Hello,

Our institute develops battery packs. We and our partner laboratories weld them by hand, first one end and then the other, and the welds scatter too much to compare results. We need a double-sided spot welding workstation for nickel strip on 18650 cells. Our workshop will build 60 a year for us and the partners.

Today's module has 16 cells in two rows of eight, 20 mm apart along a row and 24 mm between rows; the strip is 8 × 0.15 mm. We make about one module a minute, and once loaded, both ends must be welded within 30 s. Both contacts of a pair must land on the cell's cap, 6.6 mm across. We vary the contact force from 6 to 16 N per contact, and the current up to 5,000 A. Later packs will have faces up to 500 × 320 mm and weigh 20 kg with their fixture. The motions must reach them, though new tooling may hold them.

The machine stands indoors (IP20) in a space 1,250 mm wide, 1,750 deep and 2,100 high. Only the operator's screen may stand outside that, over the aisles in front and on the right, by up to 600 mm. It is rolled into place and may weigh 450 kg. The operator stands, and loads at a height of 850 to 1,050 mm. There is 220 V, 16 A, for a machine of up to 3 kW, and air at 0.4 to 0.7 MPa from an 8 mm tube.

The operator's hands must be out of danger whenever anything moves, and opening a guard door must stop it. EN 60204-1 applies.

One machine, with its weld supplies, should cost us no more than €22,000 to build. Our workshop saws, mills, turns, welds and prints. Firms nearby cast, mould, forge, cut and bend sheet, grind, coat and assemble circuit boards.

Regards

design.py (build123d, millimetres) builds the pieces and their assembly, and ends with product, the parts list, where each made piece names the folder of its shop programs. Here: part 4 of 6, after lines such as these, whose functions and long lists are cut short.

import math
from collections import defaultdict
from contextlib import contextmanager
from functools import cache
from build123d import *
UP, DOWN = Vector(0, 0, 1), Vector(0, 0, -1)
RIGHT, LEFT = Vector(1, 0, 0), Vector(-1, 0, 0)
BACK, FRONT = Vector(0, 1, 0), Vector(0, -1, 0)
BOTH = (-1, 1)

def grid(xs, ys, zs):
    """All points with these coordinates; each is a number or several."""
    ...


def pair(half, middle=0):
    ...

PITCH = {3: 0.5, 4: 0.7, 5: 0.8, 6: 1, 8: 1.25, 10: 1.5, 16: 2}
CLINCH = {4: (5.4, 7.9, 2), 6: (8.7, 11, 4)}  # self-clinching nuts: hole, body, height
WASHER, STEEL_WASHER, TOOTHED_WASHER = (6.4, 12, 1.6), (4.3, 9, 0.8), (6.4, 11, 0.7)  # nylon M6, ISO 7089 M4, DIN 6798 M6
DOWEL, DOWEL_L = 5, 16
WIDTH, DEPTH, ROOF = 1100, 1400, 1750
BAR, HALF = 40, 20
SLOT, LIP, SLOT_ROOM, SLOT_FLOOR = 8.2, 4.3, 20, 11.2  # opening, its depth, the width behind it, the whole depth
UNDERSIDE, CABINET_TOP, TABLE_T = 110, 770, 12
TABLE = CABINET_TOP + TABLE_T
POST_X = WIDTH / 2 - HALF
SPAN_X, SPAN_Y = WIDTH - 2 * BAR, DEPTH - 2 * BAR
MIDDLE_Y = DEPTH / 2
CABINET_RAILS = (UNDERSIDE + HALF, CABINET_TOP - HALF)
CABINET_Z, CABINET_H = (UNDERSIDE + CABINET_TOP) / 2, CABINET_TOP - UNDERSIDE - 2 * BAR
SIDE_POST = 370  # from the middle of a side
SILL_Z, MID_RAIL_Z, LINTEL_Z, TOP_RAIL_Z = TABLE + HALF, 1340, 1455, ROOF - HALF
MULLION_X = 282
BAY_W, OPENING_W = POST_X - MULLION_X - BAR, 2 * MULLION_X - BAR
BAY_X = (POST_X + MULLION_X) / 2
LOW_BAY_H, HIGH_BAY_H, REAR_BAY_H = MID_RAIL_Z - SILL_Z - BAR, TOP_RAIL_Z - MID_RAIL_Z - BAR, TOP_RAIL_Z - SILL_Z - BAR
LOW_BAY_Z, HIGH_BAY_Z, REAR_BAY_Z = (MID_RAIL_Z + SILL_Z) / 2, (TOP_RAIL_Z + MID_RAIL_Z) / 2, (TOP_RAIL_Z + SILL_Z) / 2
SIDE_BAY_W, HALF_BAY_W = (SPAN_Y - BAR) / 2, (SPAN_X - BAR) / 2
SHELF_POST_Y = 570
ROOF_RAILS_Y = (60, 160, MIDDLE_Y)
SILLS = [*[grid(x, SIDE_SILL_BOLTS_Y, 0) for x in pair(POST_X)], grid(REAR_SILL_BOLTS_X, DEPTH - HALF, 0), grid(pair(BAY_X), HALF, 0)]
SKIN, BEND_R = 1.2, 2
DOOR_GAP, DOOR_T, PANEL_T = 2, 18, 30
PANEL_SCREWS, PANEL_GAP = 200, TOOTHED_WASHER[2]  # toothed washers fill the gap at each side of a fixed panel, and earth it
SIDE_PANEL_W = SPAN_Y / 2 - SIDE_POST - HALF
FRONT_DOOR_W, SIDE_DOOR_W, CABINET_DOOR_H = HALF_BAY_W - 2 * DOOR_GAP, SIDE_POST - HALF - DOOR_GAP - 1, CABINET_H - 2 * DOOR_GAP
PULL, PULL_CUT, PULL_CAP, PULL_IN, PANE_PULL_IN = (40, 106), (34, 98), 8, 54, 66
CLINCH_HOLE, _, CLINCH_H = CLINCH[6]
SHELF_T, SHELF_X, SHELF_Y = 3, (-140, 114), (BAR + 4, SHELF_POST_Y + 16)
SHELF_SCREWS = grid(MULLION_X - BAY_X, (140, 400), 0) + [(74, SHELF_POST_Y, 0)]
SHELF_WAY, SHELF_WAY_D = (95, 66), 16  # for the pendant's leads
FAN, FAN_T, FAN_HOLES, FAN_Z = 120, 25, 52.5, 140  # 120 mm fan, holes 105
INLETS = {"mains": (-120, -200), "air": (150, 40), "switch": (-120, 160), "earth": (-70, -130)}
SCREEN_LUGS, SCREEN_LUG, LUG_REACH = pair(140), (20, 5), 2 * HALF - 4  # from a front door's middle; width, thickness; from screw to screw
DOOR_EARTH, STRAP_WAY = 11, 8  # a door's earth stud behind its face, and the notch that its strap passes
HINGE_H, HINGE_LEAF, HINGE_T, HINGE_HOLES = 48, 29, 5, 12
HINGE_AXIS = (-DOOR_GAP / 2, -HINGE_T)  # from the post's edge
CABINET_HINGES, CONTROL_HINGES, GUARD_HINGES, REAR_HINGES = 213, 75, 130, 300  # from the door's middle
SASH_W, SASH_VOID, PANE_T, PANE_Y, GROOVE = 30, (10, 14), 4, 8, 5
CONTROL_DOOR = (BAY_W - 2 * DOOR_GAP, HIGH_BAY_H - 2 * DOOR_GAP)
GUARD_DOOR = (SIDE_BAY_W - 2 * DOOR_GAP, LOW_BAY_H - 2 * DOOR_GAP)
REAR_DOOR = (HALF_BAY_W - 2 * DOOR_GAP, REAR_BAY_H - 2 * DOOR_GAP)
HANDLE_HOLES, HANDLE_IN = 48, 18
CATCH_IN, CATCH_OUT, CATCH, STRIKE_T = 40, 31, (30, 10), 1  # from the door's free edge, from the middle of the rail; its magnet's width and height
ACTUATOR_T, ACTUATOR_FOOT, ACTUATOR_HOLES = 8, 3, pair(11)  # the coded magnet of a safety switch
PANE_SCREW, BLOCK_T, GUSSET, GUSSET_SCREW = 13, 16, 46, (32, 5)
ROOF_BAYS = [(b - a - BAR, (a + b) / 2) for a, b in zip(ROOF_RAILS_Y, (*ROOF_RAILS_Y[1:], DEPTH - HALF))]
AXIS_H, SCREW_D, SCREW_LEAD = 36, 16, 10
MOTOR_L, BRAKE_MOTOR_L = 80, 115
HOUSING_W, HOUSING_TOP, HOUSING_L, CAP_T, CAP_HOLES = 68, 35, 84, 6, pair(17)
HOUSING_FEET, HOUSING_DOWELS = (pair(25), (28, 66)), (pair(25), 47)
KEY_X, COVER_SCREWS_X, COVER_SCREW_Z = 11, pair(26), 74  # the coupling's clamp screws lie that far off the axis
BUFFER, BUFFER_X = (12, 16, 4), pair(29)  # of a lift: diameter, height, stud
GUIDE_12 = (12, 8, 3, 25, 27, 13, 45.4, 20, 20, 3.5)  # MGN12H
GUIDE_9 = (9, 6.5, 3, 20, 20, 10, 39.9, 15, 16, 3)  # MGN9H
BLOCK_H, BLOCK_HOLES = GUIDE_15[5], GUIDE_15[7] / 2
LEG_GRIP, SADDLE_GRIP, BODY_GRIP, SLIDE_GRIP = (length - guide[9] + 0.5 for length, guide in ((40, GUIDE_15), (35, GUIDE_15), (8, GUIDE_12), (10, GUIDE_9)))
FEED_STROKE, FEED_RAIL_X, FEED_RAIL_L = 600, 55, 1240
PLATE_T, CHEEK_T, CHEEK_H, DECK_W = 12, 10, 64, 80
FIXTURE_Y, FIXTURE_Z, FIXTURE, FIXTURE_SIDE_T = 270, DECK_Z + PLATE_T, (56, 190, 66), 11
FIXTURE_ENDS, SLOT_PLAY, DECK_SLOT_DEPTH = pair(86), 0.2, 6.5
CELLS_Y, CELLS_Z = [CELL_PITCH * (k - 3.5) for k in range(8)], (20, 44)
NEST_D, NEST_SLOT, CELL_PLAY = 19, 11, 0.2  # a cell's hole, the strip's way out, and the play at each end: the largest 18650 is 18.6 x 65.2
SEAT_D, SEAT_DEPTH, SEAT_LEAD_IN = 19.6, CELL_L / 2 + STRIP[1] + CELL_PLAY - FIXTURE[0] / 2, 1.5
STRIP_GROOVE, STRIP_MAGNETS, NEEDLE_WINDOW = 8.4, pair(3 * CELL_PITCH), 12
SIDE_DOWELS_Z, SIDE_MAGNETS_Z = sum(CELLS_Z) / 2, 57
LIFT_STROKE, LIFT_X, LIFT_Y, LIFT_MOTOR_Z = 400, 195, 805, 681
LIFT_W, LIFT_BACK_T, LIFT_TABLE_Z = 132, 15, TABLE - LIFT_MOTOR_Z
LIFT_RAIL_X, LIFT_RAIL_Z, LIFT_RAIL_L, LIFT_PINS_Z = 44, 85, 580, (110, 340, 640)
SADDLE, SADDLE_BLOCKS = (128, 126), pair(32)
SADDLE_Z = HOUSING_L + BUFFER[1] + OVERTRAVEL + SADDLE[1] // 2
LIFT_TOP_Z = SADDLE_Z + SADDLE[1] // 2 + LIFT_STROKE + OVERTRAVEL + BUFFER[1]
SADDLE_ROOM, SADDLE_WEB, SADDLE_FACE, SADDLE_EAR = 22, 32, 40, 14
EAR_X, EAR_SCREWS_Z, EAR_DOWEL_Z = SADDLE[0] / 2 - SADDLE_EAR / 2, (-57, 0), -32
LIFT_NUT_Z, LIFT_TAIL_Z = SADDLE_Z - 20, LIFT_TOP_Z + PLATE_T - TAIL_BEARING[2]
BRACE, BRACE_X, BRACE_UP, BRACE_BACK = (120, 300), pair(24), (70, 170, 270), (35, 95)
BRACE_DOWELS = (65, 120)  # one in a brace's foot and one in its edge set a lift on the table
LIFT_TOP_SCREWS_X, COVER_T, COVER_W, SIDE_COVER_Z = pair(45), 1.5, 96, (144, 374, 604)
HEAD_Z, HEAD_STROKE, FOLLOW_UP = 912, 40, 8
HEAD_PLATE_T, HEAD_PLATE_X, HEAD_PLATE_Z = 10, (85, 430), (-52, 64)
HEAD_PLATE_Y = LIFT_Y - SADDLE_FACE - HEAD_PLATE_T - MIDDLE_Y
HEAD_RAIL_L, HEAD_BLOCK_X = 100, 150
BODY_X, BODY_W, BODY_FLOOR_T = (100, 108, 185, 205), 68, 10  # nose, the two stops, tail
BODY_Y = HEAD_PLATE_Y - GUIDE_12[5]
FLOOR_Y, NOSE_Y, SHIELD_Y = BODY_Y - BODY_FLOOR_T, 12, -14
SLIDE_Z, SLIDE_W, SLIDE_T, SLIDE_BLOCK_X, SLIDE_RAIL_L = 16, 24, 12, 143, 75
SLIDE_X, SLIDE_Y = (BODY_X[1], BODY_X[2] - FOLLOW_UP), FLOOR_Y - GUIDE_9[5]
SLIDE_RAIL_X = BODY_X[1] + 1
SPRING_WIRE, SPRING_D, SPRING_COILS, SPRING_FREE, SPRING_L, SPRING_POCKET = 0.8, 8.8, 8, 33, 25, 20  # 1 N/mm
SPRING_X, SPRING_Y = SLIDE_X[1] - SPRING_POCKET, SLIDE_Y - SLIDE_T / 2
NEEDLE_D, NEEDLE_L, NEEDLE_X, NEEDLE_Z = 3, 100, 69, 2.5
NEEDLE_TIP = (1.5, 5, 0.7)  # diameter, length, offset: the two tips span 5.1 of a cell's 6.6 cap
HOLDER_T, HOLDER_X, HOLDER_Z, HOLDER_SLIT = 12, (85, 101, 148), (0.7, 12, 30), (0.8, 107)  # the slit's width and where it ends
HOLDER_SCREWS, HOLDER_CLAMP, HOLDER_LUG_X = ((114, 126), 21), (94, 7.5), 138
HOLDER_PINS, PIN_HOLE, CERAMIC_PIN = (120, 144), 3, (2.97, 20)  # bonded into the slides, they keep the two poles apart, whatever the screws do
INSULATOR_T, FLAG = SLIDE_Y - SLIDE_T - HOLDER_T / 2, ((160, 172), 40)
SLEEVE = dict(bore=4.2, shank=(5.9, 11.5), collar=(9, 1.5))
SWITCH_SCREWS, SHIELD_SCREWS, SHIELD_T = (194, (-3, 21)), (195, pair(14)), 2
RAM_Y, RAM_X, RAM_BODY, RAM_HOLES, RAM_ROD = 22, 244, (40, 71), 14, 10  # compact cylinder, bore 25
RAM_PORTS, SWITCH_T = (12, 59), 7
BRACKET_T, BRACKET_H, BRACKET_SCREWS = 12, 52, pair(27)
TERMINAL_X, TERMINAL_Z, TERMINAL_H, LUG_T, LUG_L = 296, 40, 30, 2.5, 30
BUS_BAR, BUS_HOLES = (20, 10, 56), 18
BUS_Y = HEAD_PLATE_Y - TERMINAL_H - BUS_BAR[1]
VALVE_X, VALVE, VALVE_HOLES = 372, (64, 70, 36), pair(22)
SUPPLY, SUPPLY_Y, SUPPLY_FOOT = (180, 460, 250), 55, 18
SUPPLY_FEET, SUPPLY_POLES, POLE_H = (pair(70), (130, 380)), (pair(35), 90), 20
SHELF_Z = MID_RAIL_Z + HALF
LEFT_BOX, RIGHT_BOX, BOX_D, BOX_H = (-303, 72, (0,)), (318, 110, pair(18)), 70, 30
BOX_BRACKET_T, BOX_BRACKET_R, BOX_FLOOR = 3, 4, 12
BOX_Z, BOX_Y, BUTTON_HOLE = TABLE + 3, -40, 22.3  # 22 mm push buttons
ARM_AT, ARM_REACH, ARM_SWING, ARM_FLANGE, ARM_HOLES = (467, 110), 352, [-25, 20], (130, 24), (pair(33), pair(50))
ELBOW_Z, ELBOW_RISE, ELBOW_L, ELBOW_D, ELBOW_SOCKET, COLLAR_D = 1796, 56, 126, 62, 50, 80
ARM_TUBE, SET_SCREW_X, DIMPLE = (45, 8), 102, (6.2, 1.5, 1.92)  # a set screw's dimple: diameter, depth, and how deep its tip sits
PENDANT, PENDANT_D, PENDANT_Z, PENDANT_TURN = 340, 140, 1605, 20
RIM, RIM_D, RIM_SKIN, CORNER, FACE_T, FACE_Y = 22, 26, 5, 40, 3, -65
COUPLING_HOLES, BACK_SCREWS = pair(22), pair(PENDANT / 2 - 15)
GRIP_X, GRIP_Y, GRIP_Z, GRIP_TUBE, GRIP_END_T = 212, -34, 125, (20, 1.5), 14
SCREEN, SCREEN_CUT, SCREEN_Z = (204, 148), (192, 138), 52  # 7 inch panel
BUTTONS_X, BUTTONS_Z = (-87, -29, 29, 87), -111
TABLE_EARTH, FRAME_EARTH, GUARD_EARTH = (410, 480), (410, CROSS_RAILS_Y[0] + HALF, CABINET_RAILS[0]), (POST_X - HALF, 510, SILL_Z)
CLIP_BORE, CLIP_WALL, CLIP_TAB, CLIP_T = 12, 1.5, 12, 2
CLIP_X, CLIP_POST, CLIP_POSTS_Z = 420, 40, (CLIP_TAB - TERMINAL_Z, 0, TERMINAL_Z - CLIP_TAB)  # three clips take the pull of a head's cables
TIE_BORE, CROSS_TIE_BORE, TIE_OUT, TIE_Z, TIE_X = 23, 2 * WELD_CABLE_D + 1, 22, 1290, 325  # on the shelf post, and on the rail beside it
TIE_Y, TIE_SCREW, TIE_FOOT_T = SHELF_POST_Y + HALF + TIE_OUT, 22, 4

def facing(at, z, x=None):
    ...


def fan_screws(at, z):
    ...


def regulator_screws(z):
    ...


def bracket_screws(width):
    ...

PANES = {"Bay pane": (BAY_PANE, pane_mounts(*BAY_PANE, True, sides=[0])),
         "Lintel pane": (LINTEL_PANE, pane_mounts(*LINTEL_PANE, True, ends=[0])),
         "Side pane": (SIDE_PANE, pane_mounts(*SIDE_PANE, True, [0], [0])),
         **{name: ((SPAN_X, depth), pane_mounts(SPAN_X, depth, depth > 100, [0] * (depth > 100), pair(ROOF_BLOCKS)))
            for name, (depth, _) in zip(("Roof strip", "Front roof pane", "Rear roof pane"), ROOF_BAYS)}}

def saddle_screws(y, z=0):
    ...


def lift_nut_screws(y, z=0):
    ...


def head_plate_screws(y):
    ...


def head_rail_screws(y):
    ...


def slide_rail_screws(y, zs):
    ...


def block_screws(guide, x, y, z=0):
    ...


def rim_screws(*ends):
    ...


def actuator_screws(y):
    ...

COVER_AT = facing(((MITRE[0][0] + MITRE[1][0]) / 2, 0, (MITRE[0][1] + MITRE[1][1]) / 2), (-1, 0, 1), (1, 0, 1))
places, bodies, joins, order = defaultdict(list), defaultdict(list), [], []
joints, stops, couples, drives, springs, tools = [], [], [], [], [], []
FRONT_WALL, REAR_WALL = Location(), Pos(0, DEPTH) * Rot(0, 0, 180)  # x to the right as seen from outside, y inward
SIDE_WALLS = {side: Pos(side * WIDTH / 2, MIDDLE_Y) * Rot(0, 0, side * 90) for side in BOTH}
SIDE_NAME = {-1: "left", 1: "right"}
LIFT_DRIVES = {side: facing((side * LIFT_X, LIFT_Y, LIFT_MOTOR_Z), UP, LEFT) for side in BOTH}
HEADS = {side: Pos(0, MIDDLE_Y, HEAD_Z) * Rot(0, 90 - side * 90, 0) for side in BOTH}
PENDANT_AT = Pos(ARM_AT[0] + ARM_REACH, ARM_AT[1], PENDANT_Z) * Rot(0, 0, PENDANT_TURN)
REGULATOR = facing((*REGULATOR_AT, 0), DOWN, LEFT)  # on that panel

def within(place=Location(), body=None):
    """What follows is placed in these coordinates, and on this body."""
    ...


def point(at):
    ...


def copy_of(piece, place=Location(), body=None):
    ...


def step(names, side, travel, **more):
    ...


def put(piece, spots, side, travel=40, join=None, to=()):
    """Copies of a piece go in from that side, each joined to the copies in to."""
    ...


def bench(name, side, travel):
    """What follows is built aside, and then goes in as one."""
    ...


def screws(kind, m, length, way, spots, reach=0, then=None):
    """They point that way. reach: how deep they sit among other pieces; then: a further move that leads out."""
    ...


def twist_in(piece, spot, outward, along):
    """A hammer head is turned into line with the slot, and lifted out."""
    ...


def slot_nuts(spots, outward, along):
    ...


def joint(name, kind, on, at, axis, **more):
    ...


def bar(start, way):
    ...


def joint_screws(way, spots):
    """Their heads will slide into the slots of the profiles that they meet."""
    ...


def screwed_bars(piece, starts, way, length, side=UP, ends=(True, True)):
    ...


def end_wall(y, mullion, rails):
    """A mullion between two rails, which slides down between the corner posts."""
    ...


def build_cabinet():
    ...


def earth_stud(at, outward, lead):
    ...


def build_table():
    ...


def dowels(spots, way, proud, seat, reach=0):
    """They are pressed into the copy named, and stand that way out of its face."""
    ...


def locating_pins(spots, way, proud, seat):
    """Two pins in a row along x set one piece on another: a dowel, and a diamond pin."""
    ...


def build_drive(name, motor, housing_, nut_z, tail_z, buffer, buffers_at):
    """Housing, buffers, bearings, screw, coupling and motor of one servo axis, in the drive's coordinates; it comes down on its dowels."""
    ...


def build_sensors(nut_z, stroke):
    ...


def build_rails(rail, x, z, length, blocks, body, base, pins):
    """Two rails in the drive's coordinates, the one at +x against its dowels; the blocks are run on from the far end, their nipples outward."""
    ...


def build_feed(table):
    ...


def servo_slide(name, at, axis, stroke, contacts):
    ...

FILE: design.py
def build_fixture_side(side, body):
    """It is pulled off by hand, laid down for its strips, and put back."""
    name, t = f"{SIDE_NAME[side]} fixture side", FIXTURE_SIDE_T
    with within(facing((side * (FIXTURE[0] / 2 + t), 0, 0), LEFT * side, FRONT * side), name):
        with bench("side", DOWN, 15):
            plate = put("Fixture side", [Location()], UP)
            put("Magnet", [facing(spot, DOWN) for spot in grid(FIXTURE_ENDS, SIDE_MAGNETS_Z, t)], UP, 10, "glue", plate)
            for y in CELLS_Z:
                face = t - SEAT_DEPTH + CELL_PLAY
                magnets = put("Strip magnet", [facing(spot, DOWN) for spot in grid(STRIP_MAGNETS, y, face)], UP, 10, "glue", plate)
                put("Nickel strip", [Pos(0, y, face)], UP, 10, "magnet", magnets)
        joint(name, "slide", "fixture", (FIXTURE_ENDS[0], SIDE_DOWELS_Z, t), DOWN, range=[0, DOWEL_L], comes_out=True)
    stops.append({"joint": name, "at": 0, "between": [plate[0], body]})


def build_lift(side, table):
    name, back = SIDE_NAME[side] + " lift", -AXIS_H - LIFT_BACK_T
    top = LIFT_TOP_Z + PLATE_T
    with within(LIFT_DRIVES[side]):
        locating_pins(grid(BRACE_X, back - BRACE_DOWELS[0], LIFT_TABLE_Z), UP, 6, table)
        with bench("lift", UP, LIFT_TABLE_Z + BRAKE_MOTOR_L + 10):
            plate = put("Lift back", [Pos(0, -AXIS_H)], BACK)[0]
            dowels(grid(BRACE_X, back, LIFT_TABLE_Z + BRACE_DOWELS[1]), FRONT, 6, plate)
            put("Lift brace", [facing((x + PLATE_T / 2, back, LIFT_TABLE_Z), LEFT, FRONT) for x in BRACE_X], FRONT)
            screws("Cap", 6, 20, FRONT, grid(BRACE_X, -AXIS_H - 6.5, [LIFT_TABLE_Z + z for z in BRACE_UP]))
            build_rails("Lift rail", LIFT_RAIL_X, LIFT_RAIL_Z, LIFT_RAIL_L, [SADDLE_Z + z for z in SADDLE_BLOCKS], name, plate, LIFT_PINS_Z)
            build_sensors(LIFT_NUT_Z, LIFT_STROKE)
            locating_pins(grid(HOUSING_DOWELS[0], -AXIS_H, HOUSING_DOWELS[1]), BACK, 6, plate)
            spindle, _, low = build_drive(name, "Lift", "Drive housing", LIFT_NUT_Z, LIFT_TAIL_Z, "Buffer", (BUFFER_X, 0))
            screws("Cap", 6, 20, BACK, grid(HOUSING_FEET[0], back + 6.5, HOUSING_FEET[1]))
            with within(body=name):
                saddle = put("Saddle", [Pos(0, 0, SADDLE_Z)], BACK, 60)
                screws("Cap", 4, 35, FRONT, saddle_screws(BLOCK_H - AXIS_H + SADDLE_GRIP, SADDLE_Z))
                screws("Cap", 5, 12, FRONT, lift_nut_screws(SADDLE_WEB - 5.5, SADDLE_Z))
                locating_pins(grid(pair(EAR_X), SADDLE_FACE, SADDLE_Z + EAR_DOWEL_Z), BACK, 9.5, saddle[0])
            put("Lift top", [Pos(0, 0, LIFT_TOP_Z)], UP, 20)
            screws("Cap", 6, 16, DOWN, grid(LIFT_TOP_SCREWS_X, back + LIFT_BACK_T / 2, top - 7))
            high = put("Buffer", [facing((x, 0, LIFT_TOP_Z), DOWN) for x in BUFFER_X], DOWN, 8)
            put("Lift cover", [facing((0, HOUSING_TOP, 0), BACK, LEFT)], BACK, 10)
            screws("Button", 4, 8, FRONT, grid(COVER_SCREWS_X, HOUSING_TOP + COVER_T, (COVER_SCREW_Z, top - PLATE_T / 2)))
            for way in BOTH:
                put("Lift side cover", [facing((way * LIFT_W / 2 - COVER_T * (way < 0), 0, 0), RIGHT, BACK)], RIGHT * way, 10)
                screws("Button", 4, 8, LEFT * way, grid(way * (LIFT_W / 2 + COVER_T), back + LIFT_BACK_T / 2, SIDE_COVER_Z))
        screws("Cap", 6, 20, UP, grid(BRACE_X, [back - y for y in BRACE_BACK], LIFT_TABLE_Z - TABLE_T), reach=50)
        servo_slide(name, (0, 0, SADDLE_Z), UP, LIFT_STROKE, zip(saddle * 2, (low, high[0])))
    with within(body=name):
        build_head(side, name)


def build_head(side, lift):
    name, front = SIDE_NAME[side] + " head", HEAD_PLATE_Y
    with bench("head", FRONT, 20):
        put("Head plate", [Pos(0, MIDDLE_Y + front + HEAD_PLATE_T * (side < 0), HEAD_Z) * Rot(0, 0, 90 - side * 90)], FRONT)
        with within(HEADS[side]):
            put("Head rail", [facing((HEAD_PLATE_X[0], front, 0), RIGHT, UP)], FRONT, 20)
            screws("Cap", 3, 10, BACK, head_rail_screws(front - 3.5))
            with within(body=name):
                put("Head guide block", [facing((HEAD_BLOCK_X, front, 0), RIGHT, UP)], LEFT, 100)
                body = put("Head body", [Location()], FRONT, 20)
                screws("Cap", 3, 8, BACK, block_screws(GUIDE_12, HEAD_BLOCK_X, BODY_Y - BODY_GRIP))
                put("Floating joint", [facing((BODY_X[3], RAM_Y, 0), RIGHT, BACK)], RIGHT, 15)
                for level in BOTH:
                    build_needle(side, level, name, body[0])
                put("Head shield", [facing((0, SHIELD_Y, 0), FRONT, RIGHT)], FRONT, 10)
                screws("Button", 4, 10, BACK, grid(SHIELD_SCREWS[0], SHIELD_Y - SHIELD_T, SHIELD_SCREWS[1]))
            put("Cylinder bracket", [Pos(RAM_X, 0, 0)], RIGHT, 20)
            screws("Cap", 5, 60, BACK, grid(RAM_X - BRACKET_T / 2, front - BRACKET_H, BRACKET_SCREWS))
            ram_at = facing((RAM_X, RAM_Y, 0), RIGHT, DOWN)
            ram = step([copy_of("Head cylinder", ram_at), copy_of("Head piston rod", ram_at, name)], RIGHT, 60)
            screws("Cap", 4, 80, LEFT, grid(RAM_X + RAM_BODY[1], pair(RAM_HOLES, RAM_Y), pair(RAM_HOLES)))
            put("Terminal post", [facing((TERMINAL_X, front, z), FRONT) for z in pair(TERMINAL_Z)], FRONT, 12)
            put("Bus bar", [facing((TERMINAL_X, BUS_Y + BUS_BAR[1] / 2, z), RIGHT, UP) for z in pair(TERMINAL_Z)], FRONT, 15)
            screws("Cap", 8, 20, BACK, grid(TERMINAL_X, BUS_Y, pair(TERMINAL_Z)))
            put("Lug M8", [facing((TERMINAL_X + way * BUS_HOLES, BUS_Y, z), FRONT, RIGHT * way) for way in BOTH for z in pair(TERMINAL_Z)], FRONT, 15)
            screws("Cap", 8, 12, BACK, grid(pair(BUS_HOLES, TERMINAL_X), BUS_Y - LUG_T, pair(TERMINAL_Z)))
            put("Valve", [facing((VALVE_X, front, 0), FRONT, RIGHT)], FRONT, 20)
            screws("Cap", 4, 45, BACK, grid(VALVE_X, front - VALVE[2], VALVE_HOLES))
            put("Clip post", [facing((CLIP_X, front, z), FRONT, RIGHT) for z in CLIP_POSTS_Z], FRONT, 12)
            for z in CLIP_POSTS_Z:
                put("Weld cable clip" if z else "Cable clip", [facing((CLIP_X, front - CLIP_POST, z), FRONT, DOWN if z < 0 else UP)], FRONT, 20)
            screws("Cap", 5, 10, BACK, grid(CLIP_X, front - CLIP_POST - CLIP_T, CLIP_POSTS_Z), reach=10)
            # The feed and the lift have to move first: the controller lets a head out only at a cell, or where the carriage is clear of it
            joint(name, "slide", lift, (HEAD_BLOCK_X, front, 0), LEFT, range=[0, HEAD_STROKE], after={"feed": FEED_STROKE, lift: LIFT_STROKE / 2})
            drives.append({"joint": name, "by": ram, "rated": 196, "peak": 343, "speed": 200})  # bore 25 at 0.4 and 0.7 MPa
    screws("Cap", 5, 20, BACK, [(side * x, MIDDLE_Y + y, HEAD_Z + z) for x, y, z in head_plate_screws(front)])

def build_needle(side, level, head, body):
    """One sprung needle; level is 1 for the upper one of the right head."""
    name, z = f"{SIDE_NAME[side]} {'upper' if level * side > 0 else 'lower'} needle", level * SLIDE_Z
    half = HOLDER_T / 2
    step([copy_of("Needle rail", facing((SLIDE_RAIL_X, FLOOR_Y, z), RIGHT, UP)), copy_of("Needle guide block", facing((SLIDE_BLOCK_X, FLOOR_Y, z), RIGHT, UP), name)], FRONT, 50)
    screws("Cap", 3, 10, BACK, slide_rail_screws(FLOOR_Y - 3, z))
    with within(body=name):
        slide = put("Needle slide", [Pos(0, 0, z)], FRONT, 40)
        screws("Cap", 3, 10, BACK, block_screws(GUIDE_9, SLIDE_BLOCK_X, SLIDE_Y - SLIDE_GRIP, z))
        put("Ceramic pin", [facing((x, half + INSULATOR_T / 2 - CERAMIC_PIN[1] / 2, z), BACK) for x in HOLDER_PINS], FRONT, 30, "glue", slide)
        put("Insulator", [Pos(0, half + INSULATOR_T / 2) * Rot(90 - level * 90, 0, 0)], FRONT, 30)
        with bench("holder", FRONT, 30):
            holder = put("Upper holder" if level > 0 else "Lower holder", [Location()], FRONT)
            needle = put("Needle", [facing((NEEDLE_X, 0, level * NEEDLE_Z), RIGHT, DOWN * level)], LEFT, NEEDLE_L, "clamp", holder)
            screws("Cap", 3, 10, BACK, [(HOLDER_CLAMP[0], -half, level * HOLDER_CLAMP[1])])
            put("Holder sleeve", [facing((x, -half, level * HOLDER_SCREWS[1]), FRONT) for x in HOLDER_SCREWS[0]], FRONT, 14)
            put("Lug M6", [facing((HOLDER_LUG_X, 0, level * HOLDER_Z[2]), UP * level, FRONT)], UP * level, 15)
            screws("Cap", 6, 12, DOWN * level, [(HOLDER_LUG_X, 0, level * (HOLDER_Z[2] + LUG_T))])
        collar = -half - SLEEVE["collar"][1]
        put("Washer M4", [facing((x, collar, level * HOLDER_SCREWS[1]), FRONT) for x in HOLDER_SCREWS[0]], FRONT, 10)
        screws("Cap", 4, 25, BACK, grid(HOLDER_SCREWS[0], collar - STEEL_WASHER[2], level * HOLDER_SCREWS[1]))
    seat, nose = (SPRING_X, SPRING_Y, z), (SPRING_X + SPRING_L, SPRING_Y, z)
    spring = put("Force spring", [facing(seat, RIGHT)], RIGHT, 50)
    with bench("adjuster", RIGHT, 30):  # it goes 7 mm each way, for a preload of 1 to 15 N, and the nut locks it; drawn set
        put("Force adjuster", [facing(nose, RIGHT)], RIGHT)
        put("Adjuster nut", [facing((BODY_X[3], SPRING_Y, z), RIGHT, BACK)], LEFT, 35)
    put("Force switch", [Pos(0, 0, level * (BODY_W + SWITCH_T) / 2)], UP * level, 15)
    screws("Cap", 3, 12, DOWN * level, grid(*SWITCH_SCREWS, level * (BODY_W / 2 + SWITCH_T)))
    joint(name, "slide", head, (SLIDE_BLOCK_X, SLIDE_Y, z), RIGHT, range=[0, FOLLOW_UP])
    stops.extend({"joint": name, "at": at, "between": [slide[0], body]} for at in (0, FOLLOW_UP))
    springs.append({"copy": spring[0], "from": [name, point(seat)], "to": [head, point(nose)]})
    if level > 0:
        tools.append({"on": needle[0], "at": point((NEEDLE_X, 0, NEEDLE_Z - NEEDLE_TIP[2])), "payload_kg": 0})


def sliding_bars(piece, starts, way, length, side, travel):
    with bench("rails", side, travel):
        screwed_bars(piece, starts, way, length)


def build_guard():
    inner = MULLION_X + HALF
    put("Shelf post", [bar(start, UP) for start in grid(pair(MULLION_X), SHELF_POST_Y, TABLE)], UP)
    screws("Cap", 8, 25, UP, grid(pair(MULLION_X), SHELF_POST_Y, CABINET_TOP), reach=50)
    for side in BOTH:
        sliding_bars("Short rail", [(side * inner, SHELF_POST_Y, MID_RAIL_Z)], RIGHT * side, BAY_W, UP, 50)
        sliding_bars("Shelf rail", [(side * MULLION_X, BAR, MID_RAIL_Z)], BACK, SHELF_POST_Y - HALF - BAR, UP, 50)
    put("Front mullion", [bar(start, UP) for start in grid(pair(MULLION_X), HALF, TABLE)], UP, MID_RAIL_Z - TABLE + BAR)
    for piece, z in (("Front sill", SILL_Z), ("Short rail", MID_RAIL_Z)):
        for side in BOTH:
            sliding_bars(piece, [(side * inner, HALF, z)], RIGHT * side, BAY_W, UP, ROOF - z)
    sliding_bars("Lintel", [(-OPENING_W / 2, HALF, LINTEL_Z)], RIGHT, OPENING_W, UP, ROOF - LINTEL_Z)
    joint_screws(DOWN, grid(pair(MULLION_X), HALF, ROOF - BAR))
    put("Front top rail", [bar((-SPAN_X / 2, HALF, TOP_RAIL_Z), RIGHT)], RIGHT, SPAN_X)
    for side in BOTH:
        joint_screws(LEFT * side, [(side * SPAN_X / 2, HALF, TOP_RAIL_Z)])
        x, levels = side * POST_X, (SILL_Z, MID_RAIL_Z, TOP_RAIL_Z)
        with bench("side wall", BACK, SHELF_POST_Y):
            screwed_bars("Lower side mullion", [(x, MIDDLE_Y, SILL_Z + HALF)], UP, LOW_BAY_H)
            put("Side sill", [bar((x, BAR, SILL_Z), BACK)], BACK, SPAN_Y)
            put("Side mid rail", [bar((x, BAR, MID_RAIL_Z), BACK)], BACK, SPAN_Y)
            screwed_bars("Upper side mullion", [(x, MIDDLE_Y, MID_RAIL_Z + HALF)], UP, HIGH_BAY_H, ends=(False, True))
            face, tied = x - side * HALF, (MID_RAIL_Z, MID_RAIL_Z + BAR)
            for z, along in zip(tied, (BACK, UP)):
                slot_nuts([(face, MIDDLE_Y, z)], LEFT * side, along)
            put("Joining plate", [facing((face, MIDDLE_Y, MID_RAIL_Z + HALF), LEFT * side, BACK)], LEFT * side, 10)
            screws("Button", 6, 14, RIGHT * side, grid(face - side * 4, MIDDLE_Y, tied))
            put("Side top rail", [bar((x, BAR, TOP_RAIL_Z), BACK)], BACK, SPAN_Y)
            joint_screws(BACK, grid(x, BAR, levels))
            joint_screws(FRONT, grid(x, DEPTH - BAR, levels))
    for y in ROOF_RAILS_Y:
        sliding_bars("Cross rail", [(-SPAN_X / 2, y, TOP_RAIL_Z)], RIGHT, SPAN_X, BACK, DEPTH - y)
    end_wall(DEPTH - HALF, "Rear mullion", [("Rear sill", SILL_Z), ("End rail", TOP_RAIL_Z)])
    corners = grid(pair(POST_X), (HALF, DEPTH - HALF), TABLE)
    for post, (x, y, _) in zip(put("Guard post", [bar(start, UP) for start in corners], UP, ROOF - TABLE), corners):
        put("Post cap", [Pos(x, y, ROOF)], UP, 15, "press", [post])
    for sill in SILLS:
        screws("Cap", 6, 50, DOWN, [(x, y, TABLE + BAR - SLOT_FLOOR) for x, y, _ in sill], reach=20)
    slot_nuts([GUARD_EARTH], LEFT, BACK)
    earth_stud(GUARD_EARTH, LEFT, BACK)


def build_supply(side):
    def at(x, y, z):
        return (side * (BAY_X + x), y, z)

    for x, y, _ in SHELF_SCREWS:
        slot_nuts([at(x, y, SHELF_Z)], UP, RIGHT if y == SHELF_POST_Y else BACK)
    shelf = put("Shelf", [facing(at(0, 0, SHELF_Z + SHELF_T * (side < 0)), UP * side, RIGHT * side)], UP, 20)
    screws("Button", 6, 12, DOWN, [at(x, y, SHELF_Z + SHELF_T) for x, y, _ in SHELF_SCREWS])
    if side > 0:
        put("Small grommet", [Pos(*at(*SHELF_WAY, SHELF_Z + SHELF_T))], UP, 15, "snap", shelf)
    for piece, x, z, along in (("Tie block", MULLION_X, TIE_Z, DOWN), ("Cross tie block", TIE_X, MID_RAIL_Z, RIGHT * side)):
        with within(facing((side * x, SHELF_POST_Y + HALF, z), BACK, along)):
            slot_nuts([(TIE_SCREW, 0, 0)], UP, RIGHT)
            put(piece, [Location()], UP, 15)
            screws("Button", 6, 14, DOWN, [(TIE_SCREW, 0, TIE_FOOT_T)], reach=25)
    with within(Pos(*at(0, SUPPLY_Y, SHELF_Z + SHELF_T + SUPPLY_FOOT))):
        poles = grid(SUPPLY_POLES[0], SUPPLY[1], SUPPLY_POLES[1])
        step([copy_of("Supply " + piece) for piece in ("case", "bezel", "display", "keys", "switch")] + [copy_of("Supply foot", Pos(*spot)) for spot in grid(*SUPPLY_FEET, -SUPPLY_FOOT)]
             + [copy_of("Supply pole", facing(spot, BACK, RIGHT)) for spot in poles], UP, 20)
        screws("Button", 6, 14, UP, grid(*SUPPLY_FEET, -SUPPLY_FOOT - SHELF_T), reach=50)
        put("Lug M8", [facing(Vector(spot) + BACK * POLE_H, BACK, UP) for spot in poles], BACK, 15)
        screws("Cap", 8, 16, FRONT, [Vector(spot) + BACK * (POLE_H + LUG_T) for spot in poles])


def push_button(spot, lens, panel=0):
    """On the face z = 0; in a panel of that thickness its contact block is screwed on from behind."""
    bezel = put("Button bezel", [Pos(*spot)], UP, 20)
    put(lens, [Pos(*spot)], UP, 10, "press", bezel)
    if panel:
        put("Contact block", [Pos(*spot) * Pos(0, 0, -panel)], DOWN, 20)


def build_button_box(side, box, lenses):
    (x, width, buttons), name = box, SIDE_NAME[side].capitalize() + " box"
    reach = BOX_D / 2 - BOX_Y - 2
    spots = grid(pair(bracket_screws(width), x), 0, CABINET_RAILS[1])
    slot_nuts(spots, FRONT, RIGHT)
    put(name + " bracket", [facing((x, -reach / 2, BOX_Z), DOWN, RIGHT)], FRONT, 20)
    screws("Button", 6, 12, BACK, [(a, -BOX_BRACKET_T, z) for a, _, z in spots])
    with within(Pos(x, BOX_Y, BOX_Z)):
        step([copy_of(name + " base"), copy_of(name + " lid")], UP, 20)
        screws("Button", 4, 12, UP, grid(pair(width / 2 - 14), 0, -BOX_BRACKET_T))
        for at, lens in zip(buttons, lenses):
            push_button((at, 0, 2 * BOX_H + 3), lens)


def elbow(piece, place, body):
    names = [copy_of(piece, place, body), copy_of("Elbow cover", place * COVER_AT, body)]
    joins.append([*names, "press"])
    return names


def build_pendant():
    slot_nuts([(ARM_AT[0] + x, ARM_AT[1] + y, ROOF) for x, y, _ in grid(*ARM_HOLES, 0)], UP, RIGHT)
    far = Pos(ARM_REACH, 0, 0)
    with within(Pos(*ARM_AT, ELBOW_Z)):
        first = step([copy_of("Arm base"), *elbow("Elbow", Location(), "arm")], UP, 20)
        screws("Cap", 6, 20, DOWN, grid(*ARM_HOLES, ROOF - ELBOW_Z + 11))
        with within(body="arm"):
            put("Arm tube", [facing((ARM_REACH / 2, 0, ELBOW_RISE), RIGHT, UP)], RIGHT, ELBOW_SOCKET + 5)
            turned_ = far * Rot(0, 0, PENDANT_TURN)
            second = step([copy_of("Pendant coupling", turned_, "pendant"), *elbow("Elbow", far * Rot(0, 0, 180), "arm"), copy_of("Clamp lever", turned_, "pendant")], RIGHT, ELBOW_SOCKET + 5)
            put("Set screw", [Pos(x, 0, ELBOW_RISE + ARM_TUBE[0] / 2 - DIMPLE[2] + 10) for x in (SET_SCREW_X, ARM_REACH - SET_SCREW_X)], UP, 12)
        # The arm's stops are set so that the grips clear the guard however the pendant is turned; the stops lie inside the elbows
        joint("arm", "hinge", "frame", (0, 0, 6), UP, range=ARM_SWING, holds_by=first[:2])
        joint("pendant", "hinge", "arm", (ARM_REACH, 0, 6), UP, range=[-150, 150], holds_by=second[:2])
    half = PENDANT / 2

    def wall(quarter):
        return Rot(0, 90 * quarter, 0) * Pos(-half, 0, 0)

    def corner(quarter):
        return wall(quarter) * Pos(0, 0, -half)

    def screw_wall(quarter, *ends, then=None):
        with within(wall(quarter)):
            screws("Cap", 4, 16, LEFT, rim_screws(*ends), then=then)

    with within(PENDANT_AT, "pendant"):
        top = put("Pendant top", [wall(1)], DOWN, 20)
        screws("Cap", 6, 16, UP, grid(COUPLING_HOLES, COUPLING_HOLES, half - RIM_SKIN))
        put("Pendant grommet", [facing((0, 0, half - RIM_SKIN), DOWN)], DOWN, 15, "snap", top)
        for quarter, side in ((1, -1), (2, 1)):
            put("Pendant corner", [corner(quarter)], RIGHT * side, 25)
            screw_wall(1, side)
            put("Pendant side", [wall(1 + side)], DOWN, 25)
            screw_wall(1 + side, -side)
            with bench("grip", RIGHT * side, 20):
                grip = put("Pendant grip", [Pos(side * GRIP_X, GRIP_Y, 0)], UP)
                for end in BOTH:
                    put("Grip end", [facing((side * half, GRIP_Y, end * GRIP_Z), UP * end, RIGHT * side)], UP * end, 20, "press", grip)
            screws("Cap", 5, 16, RIGHT * side, grid(side * (half - RIM_SKIN), GRIP_Y, pair(GRIP_Z)))
        with within(facing((0, FACE_Y + 0.1, 0), FRONT, RIGHT)):
            with bench("face", FRONT, PENDANT):
                face = put("Pendant face", [Pos(0, 0, -FACE_T)], UP)
                screen = step([copy_of(piece, Pos(0, SCREEN_Z)) for piece in ("Touch panel", "Touch glass")], UP, 35)
                joins.extend([[screen[0], face[0], "snap"], [*screen, "glue"]])  # the glass is part of the bought panel
                for x, lens in zip(BUTTONS_X, ("Green lens", "White lens", "Yellow lens")):
                    push_button((x, BUTTONS_Z, 0), lens, FACE_T)
                with within(Pos(BUTTONS_X[3], BUTTONS_Z)):
                    step([copy_of("Stop head"), copy_of("Stop mushroom")], UP, 20)
                    put("Stop contacts", [Pos(0, 0, -FACE_T)], DOWN, 20)
        with bench("pendant foot", DOWN, 25):
            put("Pendant bottom", [wall(3)], DOWN)
            for quarter, side in zip((0, 3), BOTH):
                put("Pendant corner", [corner(quarter)], RIGHT * side, 25)
            screw_wall(3, *BOTH)
        for side in BOTH:
            screw_wall(1 + side, side, then=BACK * PENDANT_D)
        put("Pendant back", [facing((0, PENDANT_D / 2, 0), BACK, RIGHT)], BACK, 20)
        screws("Button", 4, 10, FRONT, grid(BACK_SCREWS, PENDANT_D / 2 + 2, BACK_SCREWS))


# What follows stands in a wall's coordinates: x along it, y inward from its outer face, z up.


def flat(x, y, z):
    """The place of a sheet that lies in a wall, its z = 0 face outward."""
    return facing((x, y, z), BACK, RIGHT)


def build_pane(name, x, z, frame):
    """frame: the profiles left of, right of, under and over the opening."""
    (width, height), mounts = PANES[name]
    with within(Pos(x, 0, z)):
        for a, b, (sx, sz) in mounts:
            near = [frame[k] for k, wanted in enumerate((sx < 0, sx > 0, sz < 0, sz > 0)) if wanted]
            if sx and sz:
                turn = {(-1, -1): 0, (-1, 1): 90, (1, 1): 180, (1, -1): 270}[sx, sz]
                with within(Pos(sx * width / 2, 0, sz * height / 2) * Rot(0, turn, 0)):
                    slot_nuts([(GUSSET_SCREW[0], HALF, 0)], UP, RIGHT)
                    put("Corner block", [Location()], UP, 10)
                    screws("Button", 6, 14, DOWN, [(GUSSET_SCREW[0], HALF, GUSSET_SCREW[1])], reach=25)
            else:
                outward = Vector(-sx, 0, -sz)
                # No screw draws it shut: a quarter turn wedges its hammer head behind the slot's lips
                joins.append([twist_in("Edge block", (a + sx * PANE_SCREW, HALF, b + sz * PANE_SCREW), outward, BACK.cross(outward)), *near, "clamp"])
        put(name, [facing((0, PANE_Y + PANE_T, 0), FRONT, RIGHT)], FRONT, 20)
        put("Nylon washer", [facing((a, PANE_Y, b), FRONT) for a, b, _ in mounts], FRONT, 15)
        screws("Button", 6, 16, BACK, [(a, PANE_Y - WASHER[2], b) for a, b, _ in mounts])


def profile_at(at):
    """The frame profile whose middle line passes nearest to this point."""
    spot = Vector(*point(at))

    def distance(place, piece):
        local = (place.inverse() * Pos(*spot)).position
        return math.hypot(local.X, local.Y, max(-local.Z, local.Z - PROFILES[piece], 0))
    return min((distance(place, piece), f"{piece}-{k + 1}") for piece in PROFILES for k, place in enumerate(places[piece]))[1]


PROFILES = {"Cabinet post": CABINET_TOP - UNDERSIDE, "Cabinet mullion": CABINET_H, "End rail": SPAN_X, "Cabinet side rail": SPAN_Y, "Cross rail": SPAN_X,
            "Guard post": ROOF - TABLE, "Front mullion": ROOF - BAR - TABLE, "Front top rail": SPAN_X, "Lintel": OPENING_W, "Short rail": BAY_W, "Front sill": BAY_W,
            "Rear sill": SPAN_X, "Rear mullion": REAR_BAY_H, "Side sill": SPAN_Y, "Side mid rail": SPAN_Y, "Side top rail": SPAN_Y, "Lower side mullion": LOW_BAY_H,
            "Upper side mullion": HIGH_BAY_H, "Shelf post": SHELF_Z - TABLE, "Shelf rail": SHELF_POST_Y - HALF - BAR}


def glaze(name, x, z):
    width, height = [size / 2 + HALF for size in PANES[name][0]]
    build_pane(name, x, z, [profile_at((x + dx, HALF, z + dz)) for dx, dz in ((-width, 0), (width, 0), (0, -height), (0, height))])


def build_inlets(sheet):
    put("Mains socket", [facing((*INLETS["mains"], 0), DOWN)], DOWN, 15)
    put("Mains socket nut", [facing((*INLETS["mains"], SKIN), DOWN)], UP, 15)
    put("Socket hood", [Pos(*INLETS["mains"], SKIN + 5)], UP, 15)
    put("Clinch nut M6", [Pos(*INLETS["earth"], SKIN)], UP, 10, "press", sheet)  # into bare steel, masked for painting
    put("Earth lug", [Pos(*INLETS["earth"], SKIN + CLINCH_H)], UP, 15)
    screws("Cap", 6, 8, DOWN, [(*INLETS["earth"], SKIN + CLINCH_H + LUG_T)])
    with within(facing((*INLETS["switch"], 0), DOWN, RIGHT)):
        head = step([copy_of("Knob collar"), copy_of("Main knob", body="main switch")], UP, 30)
        joint("main switch", "hinge", "frame", (0, 0, 0), UP, range=[0, 90], holds_by=head)
        switch = put("Main switch", [Pos(0, 0, -SKIN)], DOWN, 30)
        put("Switch shroud", [Pos(0, 0, -SKIN)], DOWN, 45, "press", switch)
    put("Panel grommet", [facing((*INLETS["air"], 0), DOWN)], DOWN, 15, "snap", sheet)
    put("Clinch nut M4", [Pos(*spot) for spot in regulator_screws(SKIN)], UP, 10, "press", sheet)
    put("Regulator", [REGULATOR], DOWN, 20)
    screws("Cap", 4, 8, UP, regulator_screws(-3), reach=65)


def build_panel(piece, x, width, inward):
    with within(Pos(x, 0, CABINET_Z)):
        for side in BOTH:
            slot_nuts(grid(side * width / 2, HALF, pair(PANEL_SCREWS)), LEFT * side, UP)
        with bench("panel", FRONT, 120), within(facing((0, 0, 0), BACK, LEFT)):
            sheet = put(piece, [Location()], UP)
            if piece == "Fan panel":
                put("Fan", [Pos(0, FAN_Z, SKIN)], UP)
                screws("Button", 4, 10, UP, fan_screws((0, FAN_Z), 0))
                put("Fan guard", [Pos(0, FAN_Z, SKIN + FAN_T)], UP)
                screws("Button", 4, 10, DOWN, fan_screws((0, FAN_Z), SKIN + FAN_T + 3))
            if piece == "Inlet panel":
                build_inlets(sheet)
        for side in BOTH:
            put("Toothed washer", [facing(spot, LEFT * side) for spot in grid(side * width / 2, HALF, pair(PANEL_SCREWS))], BACK, 27)
            screws("Button", 6, 12, RIGHT * side, grid(side * (width / 2 - PANEL_GAP - SKIN), HALF, pair(PANEL_SCREWS)), then=BACK * inward)


def screen_screws(side):
    return [side * (HALF_BAY_W + BAR) / 2 + x for x in SCREEN_LUGS]


def build_screen_lugs(side):
    xs = screen_screws(side)
    for z, inward in zip(CABINET_RAILS, (UP, DOWN)):
        slot_nuts(grid(xs, BAR, z), BACK, RIGHT)
        put("Screen lug", [facing((x, BAR, z), BACK, inward.cross(BACK)) for x in xs], BACK, 10)
        screws("Button", 6, 14, FRONT, grid(xs, BAR + SCREEN_LUG[1], z))


def build_screen(side):
    put("Inner screen", [facing((side * (HALF_BAY_W + BAR) / 2, BAR - SKIN * (side < 0), CABINET_Z), FRONT * side, RIGHT * side)], FRONT, BAR + 10)
    screws("Cap", 6, 8, BACK, grid(screen_screws(side), BAR - SKIN, pair(CABINET_RAILS[1] - CABINET_Z - LUG_REACH, CABINET_Z)), reach=BAR)


def sheet_door(kind, width, hinges, down):
    sheet = put(kind, [flat(-DOOR_GAP - width / 2, 0, 0)], FRONT)
    put("Clinch nut M6", [facing(spot, BACK) for spot in hinge_screws(-DOOR_GAP - HALF, SKIN, hinges)], BACK, 10, "press", sheet)
    put("Door pull", [flat(PULL_IN - DOOR_GAP - width, 0, 0)], FRONT, 20, "snap", sheet)
    with within(facing((-DOOR_GAP - SKIN, DOOR_EARTH, 0), LEFT, down)):  # into bare steel, masked for painting
        put("Clinch nut M4", [Location()], UP, 10, "press", sheet)
        put("Door earth lug", [Pos(0, 0, CLINCH[4][2])], UP, 10)
        screws("Button", 4, 6, DOWN, [(0, 0, CLINCH[4][2] + LUG_T)])


def framed_door(kind, size):
    width, height = size
    with within(Pos(-DOOR_GAP - width / 2, 0, 0)):
        def side_of(quarter):
            return Rot(0, 90 * quarter, 0) * Pos(-size[quarter % 2] / 2, 0, 0)

        def cleat(quarter):
            return side_of(quarter) * Pos(0, 0, -size[1 - quarter % 2] / 2)

        stile = put(kind + " stile", [side_of(0)], FRONT)
        cleats = [put("Corner cleat", [cleat(quarter)], side, 50, "crimp", stile)[0] for quarter, side in ((0, DOWN), (1, UP))]
        rails = [put(kind + " rail", [side_of(quarter)], RIGHT, 50, "crimp", [near])[0] for quarter, near in zip((3, 1), cleats)]
        pane = put(kind + " pane", [flat(0, PANE_Y + 0.1, 0)], RIGHT, width)
        with bench("stile", RIGHT, 50):
            hinged = put(kind + " hinge stile", [side_of(2)], FRONT)
            for quarter, side, rail in zip((3, 2), (DOWN, UP), rails):
                put("Corner cleat", [cleat(quarter)], side, 50, "crimp", [*hinged, rail])
        if kind == "Control door":
            put("Bow handle", [Pos(HANDLE_IN - width / 2, 0, 0)], FRONT, 10)
            screws("Button", 4, 25, FRONT, grid(HANDLE_IN - width / 2, DOOR_T, pair(HANDLE_HOLES)))
        else:
            put("Pane pull", [flat(PANE_PULL_IN - width / 2, PANE_Y + 0.1, 0)], FRONT, 25, "snap", pane)
        return {None: stile, -1: rails[:1], 1: rails[1:]}


def hinge_screws(x, y, hinges):
    return grid(x, y, [z + dz for z in pair(hinges) for dz in pair(HINGE_HOLES)])


def build_door(name, kind, side, x, z, size, hinges):
    """Hinged on that side of its opening, at the post's edge x."""
    width, height = size
    steel = kind in ("Front door", "Side door")
    with within(Pos(x, 0, z) * Rot(0, 90 - 90 * side, 0)):
        slot_nuts(hinge_screws(HALF, 0, hinges), FRONT, UP)
        with bench("door", FRONT, 40), within(body=name):
            if steel:
                sheet_door(kind, width, hinges, DOWN * side)
            else:
                bars = framed_door(kind, size)
                for piece, catch in CATCHES[kind].items():
                    with within(catch_place(side, size, catch)):
                        if piece == "Guard catch":
                            put("Guard actuator", [Location()], BACK, 10)
                            screws("Button", 4, 10, FRONT, actuator_screws(DOOR_T + ACTUATOR_FOOT))  # with threadlocker
                        else:
                            put("Door strike", [Location()], BACK, 10, "glue", bars[catch and catch * side])
            for at in pair(hinges):
                leaves = step([copy_of("Hinge frame leaf", Pos(*HINGE_AXIS, at), "frame"), copy_of("Hinge door leaf", Pos(*HINGE_AXIS, at))], FRONT, 15)
            screws("Countersunk", 6, 12 if steel else 14, BACK, hinge_screws(-DOOR_GAP - HALF, -HINGE_T, hinges))
        screws("Countersunk", 6, 14, BACK, hinge_screws(HALF, -HINGE_T, hinges))
        # A hand swings it, and the magnet of its catch holds it shut
        joint(name, "hinge", "frame", (*HINGE_AXIS, 0), UP, range=[0, 180], holds_by="hand", **({"after": {"arm": ARM_SWING[1]}} if name == "right control door" else {}))
        stops.append({"joint": name, "at": 180, "between": leaves})


def strips(x, z, way, breaks=(), hinges=()):
    """Slot strips along a profile: x and z give its ends along way and its middle across; they stop short of hinges and brackets."""
    (start, end), across = (z, x) if way == UP else (x, z)
    marks = [start, *sorted([*breaks, *[edge for at in hinges for edge in pair(HINGE_H / 2, at)]]), end]
    for a, b in zip(marks[::2], marks[1::2]):
        middle = (across, 0, (a + b) / 2) if way == UP else ((a + b) / 2, 0, across)
        put(f"Slot strip {round(b - a)}", [Pos(*middle) * Rot(0, 0 if way == UP else 90, 0)], FRONT, 10, "snap", [profile_at(Vector(middle) + BACK * HALF)])


# 1: on the rail above; -1: on the one below; None: on the post opposite the hinges
CATCHES = {"Front door": {"Long door catch": 1}, "Side door": {"Long door catch": 1}, "Control door": {"Guard catch": None},
           "Guard door": {"Guard catch": -1, "Door catch": 1}, "Rear door": {"Guard catch": -1}}


def door_list():
    """(wall, name, kind, side, x, z, size, hinges) of every door."""
    for side in BOTH:
        hand = SIDE_NAME[side]
        yield FRONT_WALL, f"{hand} front door", "Front door", side, side * SPAN_X / 2, CABINET_Z, (FRONT_DOOR_W, CABINET_DOOR_H), CABINET_HINGES
        yield FRONT_WALL, f"{hand} control door", "Control door", side, side * SPAN_X / 2, HIGH_BAY_Z, CONTROL_DOOR, CONTROL_HINGES
        yield REAR_WALL, f"{SIDE_NAME[-side]} rear door", "Rear door", side, side * SPAN_X / 2, REAR_BAY_Z, REAR_DOOR, REAR_HINGES
        for way, wall in SIDE_WALLS.items():
            which = f"{SIDE_NAME[way]} {'rear' if side * way > 0 else 'front'}"
            yield wall, f"{which} side door", "Side door", side, side * (SIDE_POST - HALF), CABINET_Z, (SIDE_DOOR_W, CABINET_DOOR_H), CABINET_HINGES
            yield wall, f"{which} guard door", "Guard door", side, side * SPAN_Y / 2, LOW_BAY_Z, GUARD_DOOR, GUARD_HINGES


def catch_place(side, size, catch):
    """In a door's coordinates, whose origin is the middle of its hinge post's edge."""
    if catch is None:
        return Pos(-size[0] - 2 * DOOR_GAP - HALF, 0, 0) * Rot(0, -90, 0)
    return Pos(CATCH_IN - DOOR_GAP - size[0], 0, catch * side * (size[1] / 2 + DOOR_GAP + HALF)) * Rot(0, 90 - 90 * catch * side, 0)


def build_catches(*kinds):
    for wall, _, kind, side, x, z, size, _ in door_list():
        for piece, catch in CATCHES[kind].items() if kind in kinds else ():
            with within(wall * Pos(x, 0, z) * Rot(0, 90 - 90 * side, 0) * catch_place(side, size, catch)):
                slot_nuts([(0, BAR, 0)], BACK, RIGHT)
                put(piece, [Location()], DOWN, BAR)
                screws("Button", 6, 12, FRONT, [(0, BAR + 3, 0)])


def build_enclosure():
    low, cabinet, guard = (UNDERSIDE + BAR, CABINET_TOP - BAR), (UNDERSIDE, CABINET_TOP), (TABLE, ROOF)
    cabinet_hinges = pair(CABINET_HINGES, CABINET_Z)
    for wall in SIDE_WALLS.values():
        with within(wall):
            for side in BOTH:
                build_panel("Side panel", side * (SPAN_Y - SIDE_PANEL_W) / 2, SIDE_PANEL_W, 50)
                glaze("Side pane", side * (SIDE_BAY_W + BAR) / 2, HIGH_BAY_Z)
    with within(REAR_WALL):
        for side, piece in zip(BOTH, ("Inlet panel", "Fan panel")):
            build_panel(piece, side * (HALF_BAY_W + BAR) / 2, HALF_BAY_W, 400)
    for side in BOTH:
        build_screen(side)
        glaze("Bay pane", side * BAY_X, LOW_BAY_Z)
    glaze("Lintel pane", 0, (LINTEL_Z + TOP_RAIL_Z) / 2)
    with within(Pos(0, 0, ROOF) * Rot(-90, 0, 0)):
        for name, (_, y) in zip(("Roof strip", "Front roof pane", "Rear roof pane"), ROOF_BAYS):
            glaze(name, 0, y)
    for wall, *door in door_list():
        with within(wall):
            build_door(*door)
    for side in BOTH:
        strips(side * POST_X, cabinet, UP, hinges=cabinet_hinges)
        strips(side * POST_X, guard, UP, hinges=pair(CONTROL_HINGES, HIGH_BAY_Z))
        strips(side * MULLION_X, (BOX_Z, ROOF - BAR), UP)
        for z in (SILL_Z, MID_RAIL_Z):
            strips(pair(BAY_W / 2, side * BAY_X), z, RIGHT)
    strips(0, low, UP)
    strips(pair(OPENING_W / 2), LINTEL_Z, RIGHT)
    strips(pair(SPAN_X / 2), CABINET_RAILS[1], RIGHT, [edge for x, width, _ in (LEFT_BOX, RIGHT_BOX) for edge in pair(width / 2, x)])
    for z in (CABINET_RAILS[0], TOP_RAIL_Z):
        strips(pair(SPAN_X / 2), z, RIGHT)
    for wall in SIDE_WALLS.values():
        with within(wall):
            for side in BOTH:
                strips(side * (SPAN_Y + BAR) / 2, cabinet, UP)
                strips(side * (SPAN_Y + BAR) / 2, guard, UP, hinges=pair(GUARD_HINGES, LOW_BAY_Z))
                strips(side * SIDE_POST, low, UP, hinges=cabinet_hinges)
            strips(0, pair(LOW_BAY_H / 2, LOW_BAY_Z), UP)
            strips(0, pair(HIGH_BAY_H / 2, HIGH_BAY_Z), UP)
            for z in (*CABINET_RAILS, SILL_Z, MID_RAIL_Z, TOP_RAIL_Z):
                strips(pair(SPAN_Y / 2), z, RIGHT)


def build_machine():
    build_cabinet()
    build_catches("Front door", "Side door")
    for side in BOTH:
        build_screen_lugs(side)
    table = build_table()
    build_feed(table)
    for side in BOTH:
        build_lift(side, table)
    build_guard()
    build_catches("Control door", "Guard door", "Rear door")
    for side in BOTH:
        build_supply(side)
    build_enclosure()
    build_button_box(-1, LEFT_BOX, ["Green lens"])
    build_button_box(1, RIGHT_BOX, ["Green lens", "Yellow lens"])
    build_pendant()


def made(material, finish, *names, **more):
    return {name: {"folder": name.lower().replace(" ", "_"), "material": material, "finish": finish, **more} for name in names}


def bought(what, finish, grams, threads=(), material=None, **more):
    return {"bought": what, "finish": finish, "grams": grams, **({"threads": list(threads)} if threads else {}), **({"material": material} if material else {}), **more}


def threads(m, depth, way, spots, male=False, pitch=None):
    return [{"male": male, "d": m, "pitch": pitch or PITCH[m], "from": list(spot), "to": list(Vector(spot) + way * depth)} for spot in spots]

def block_threads(guide):
    return threads(guide[2], guide[9], FRONT, grid(pair(guide[7] / 2), guide[5], pair(guide[8] / 2)))
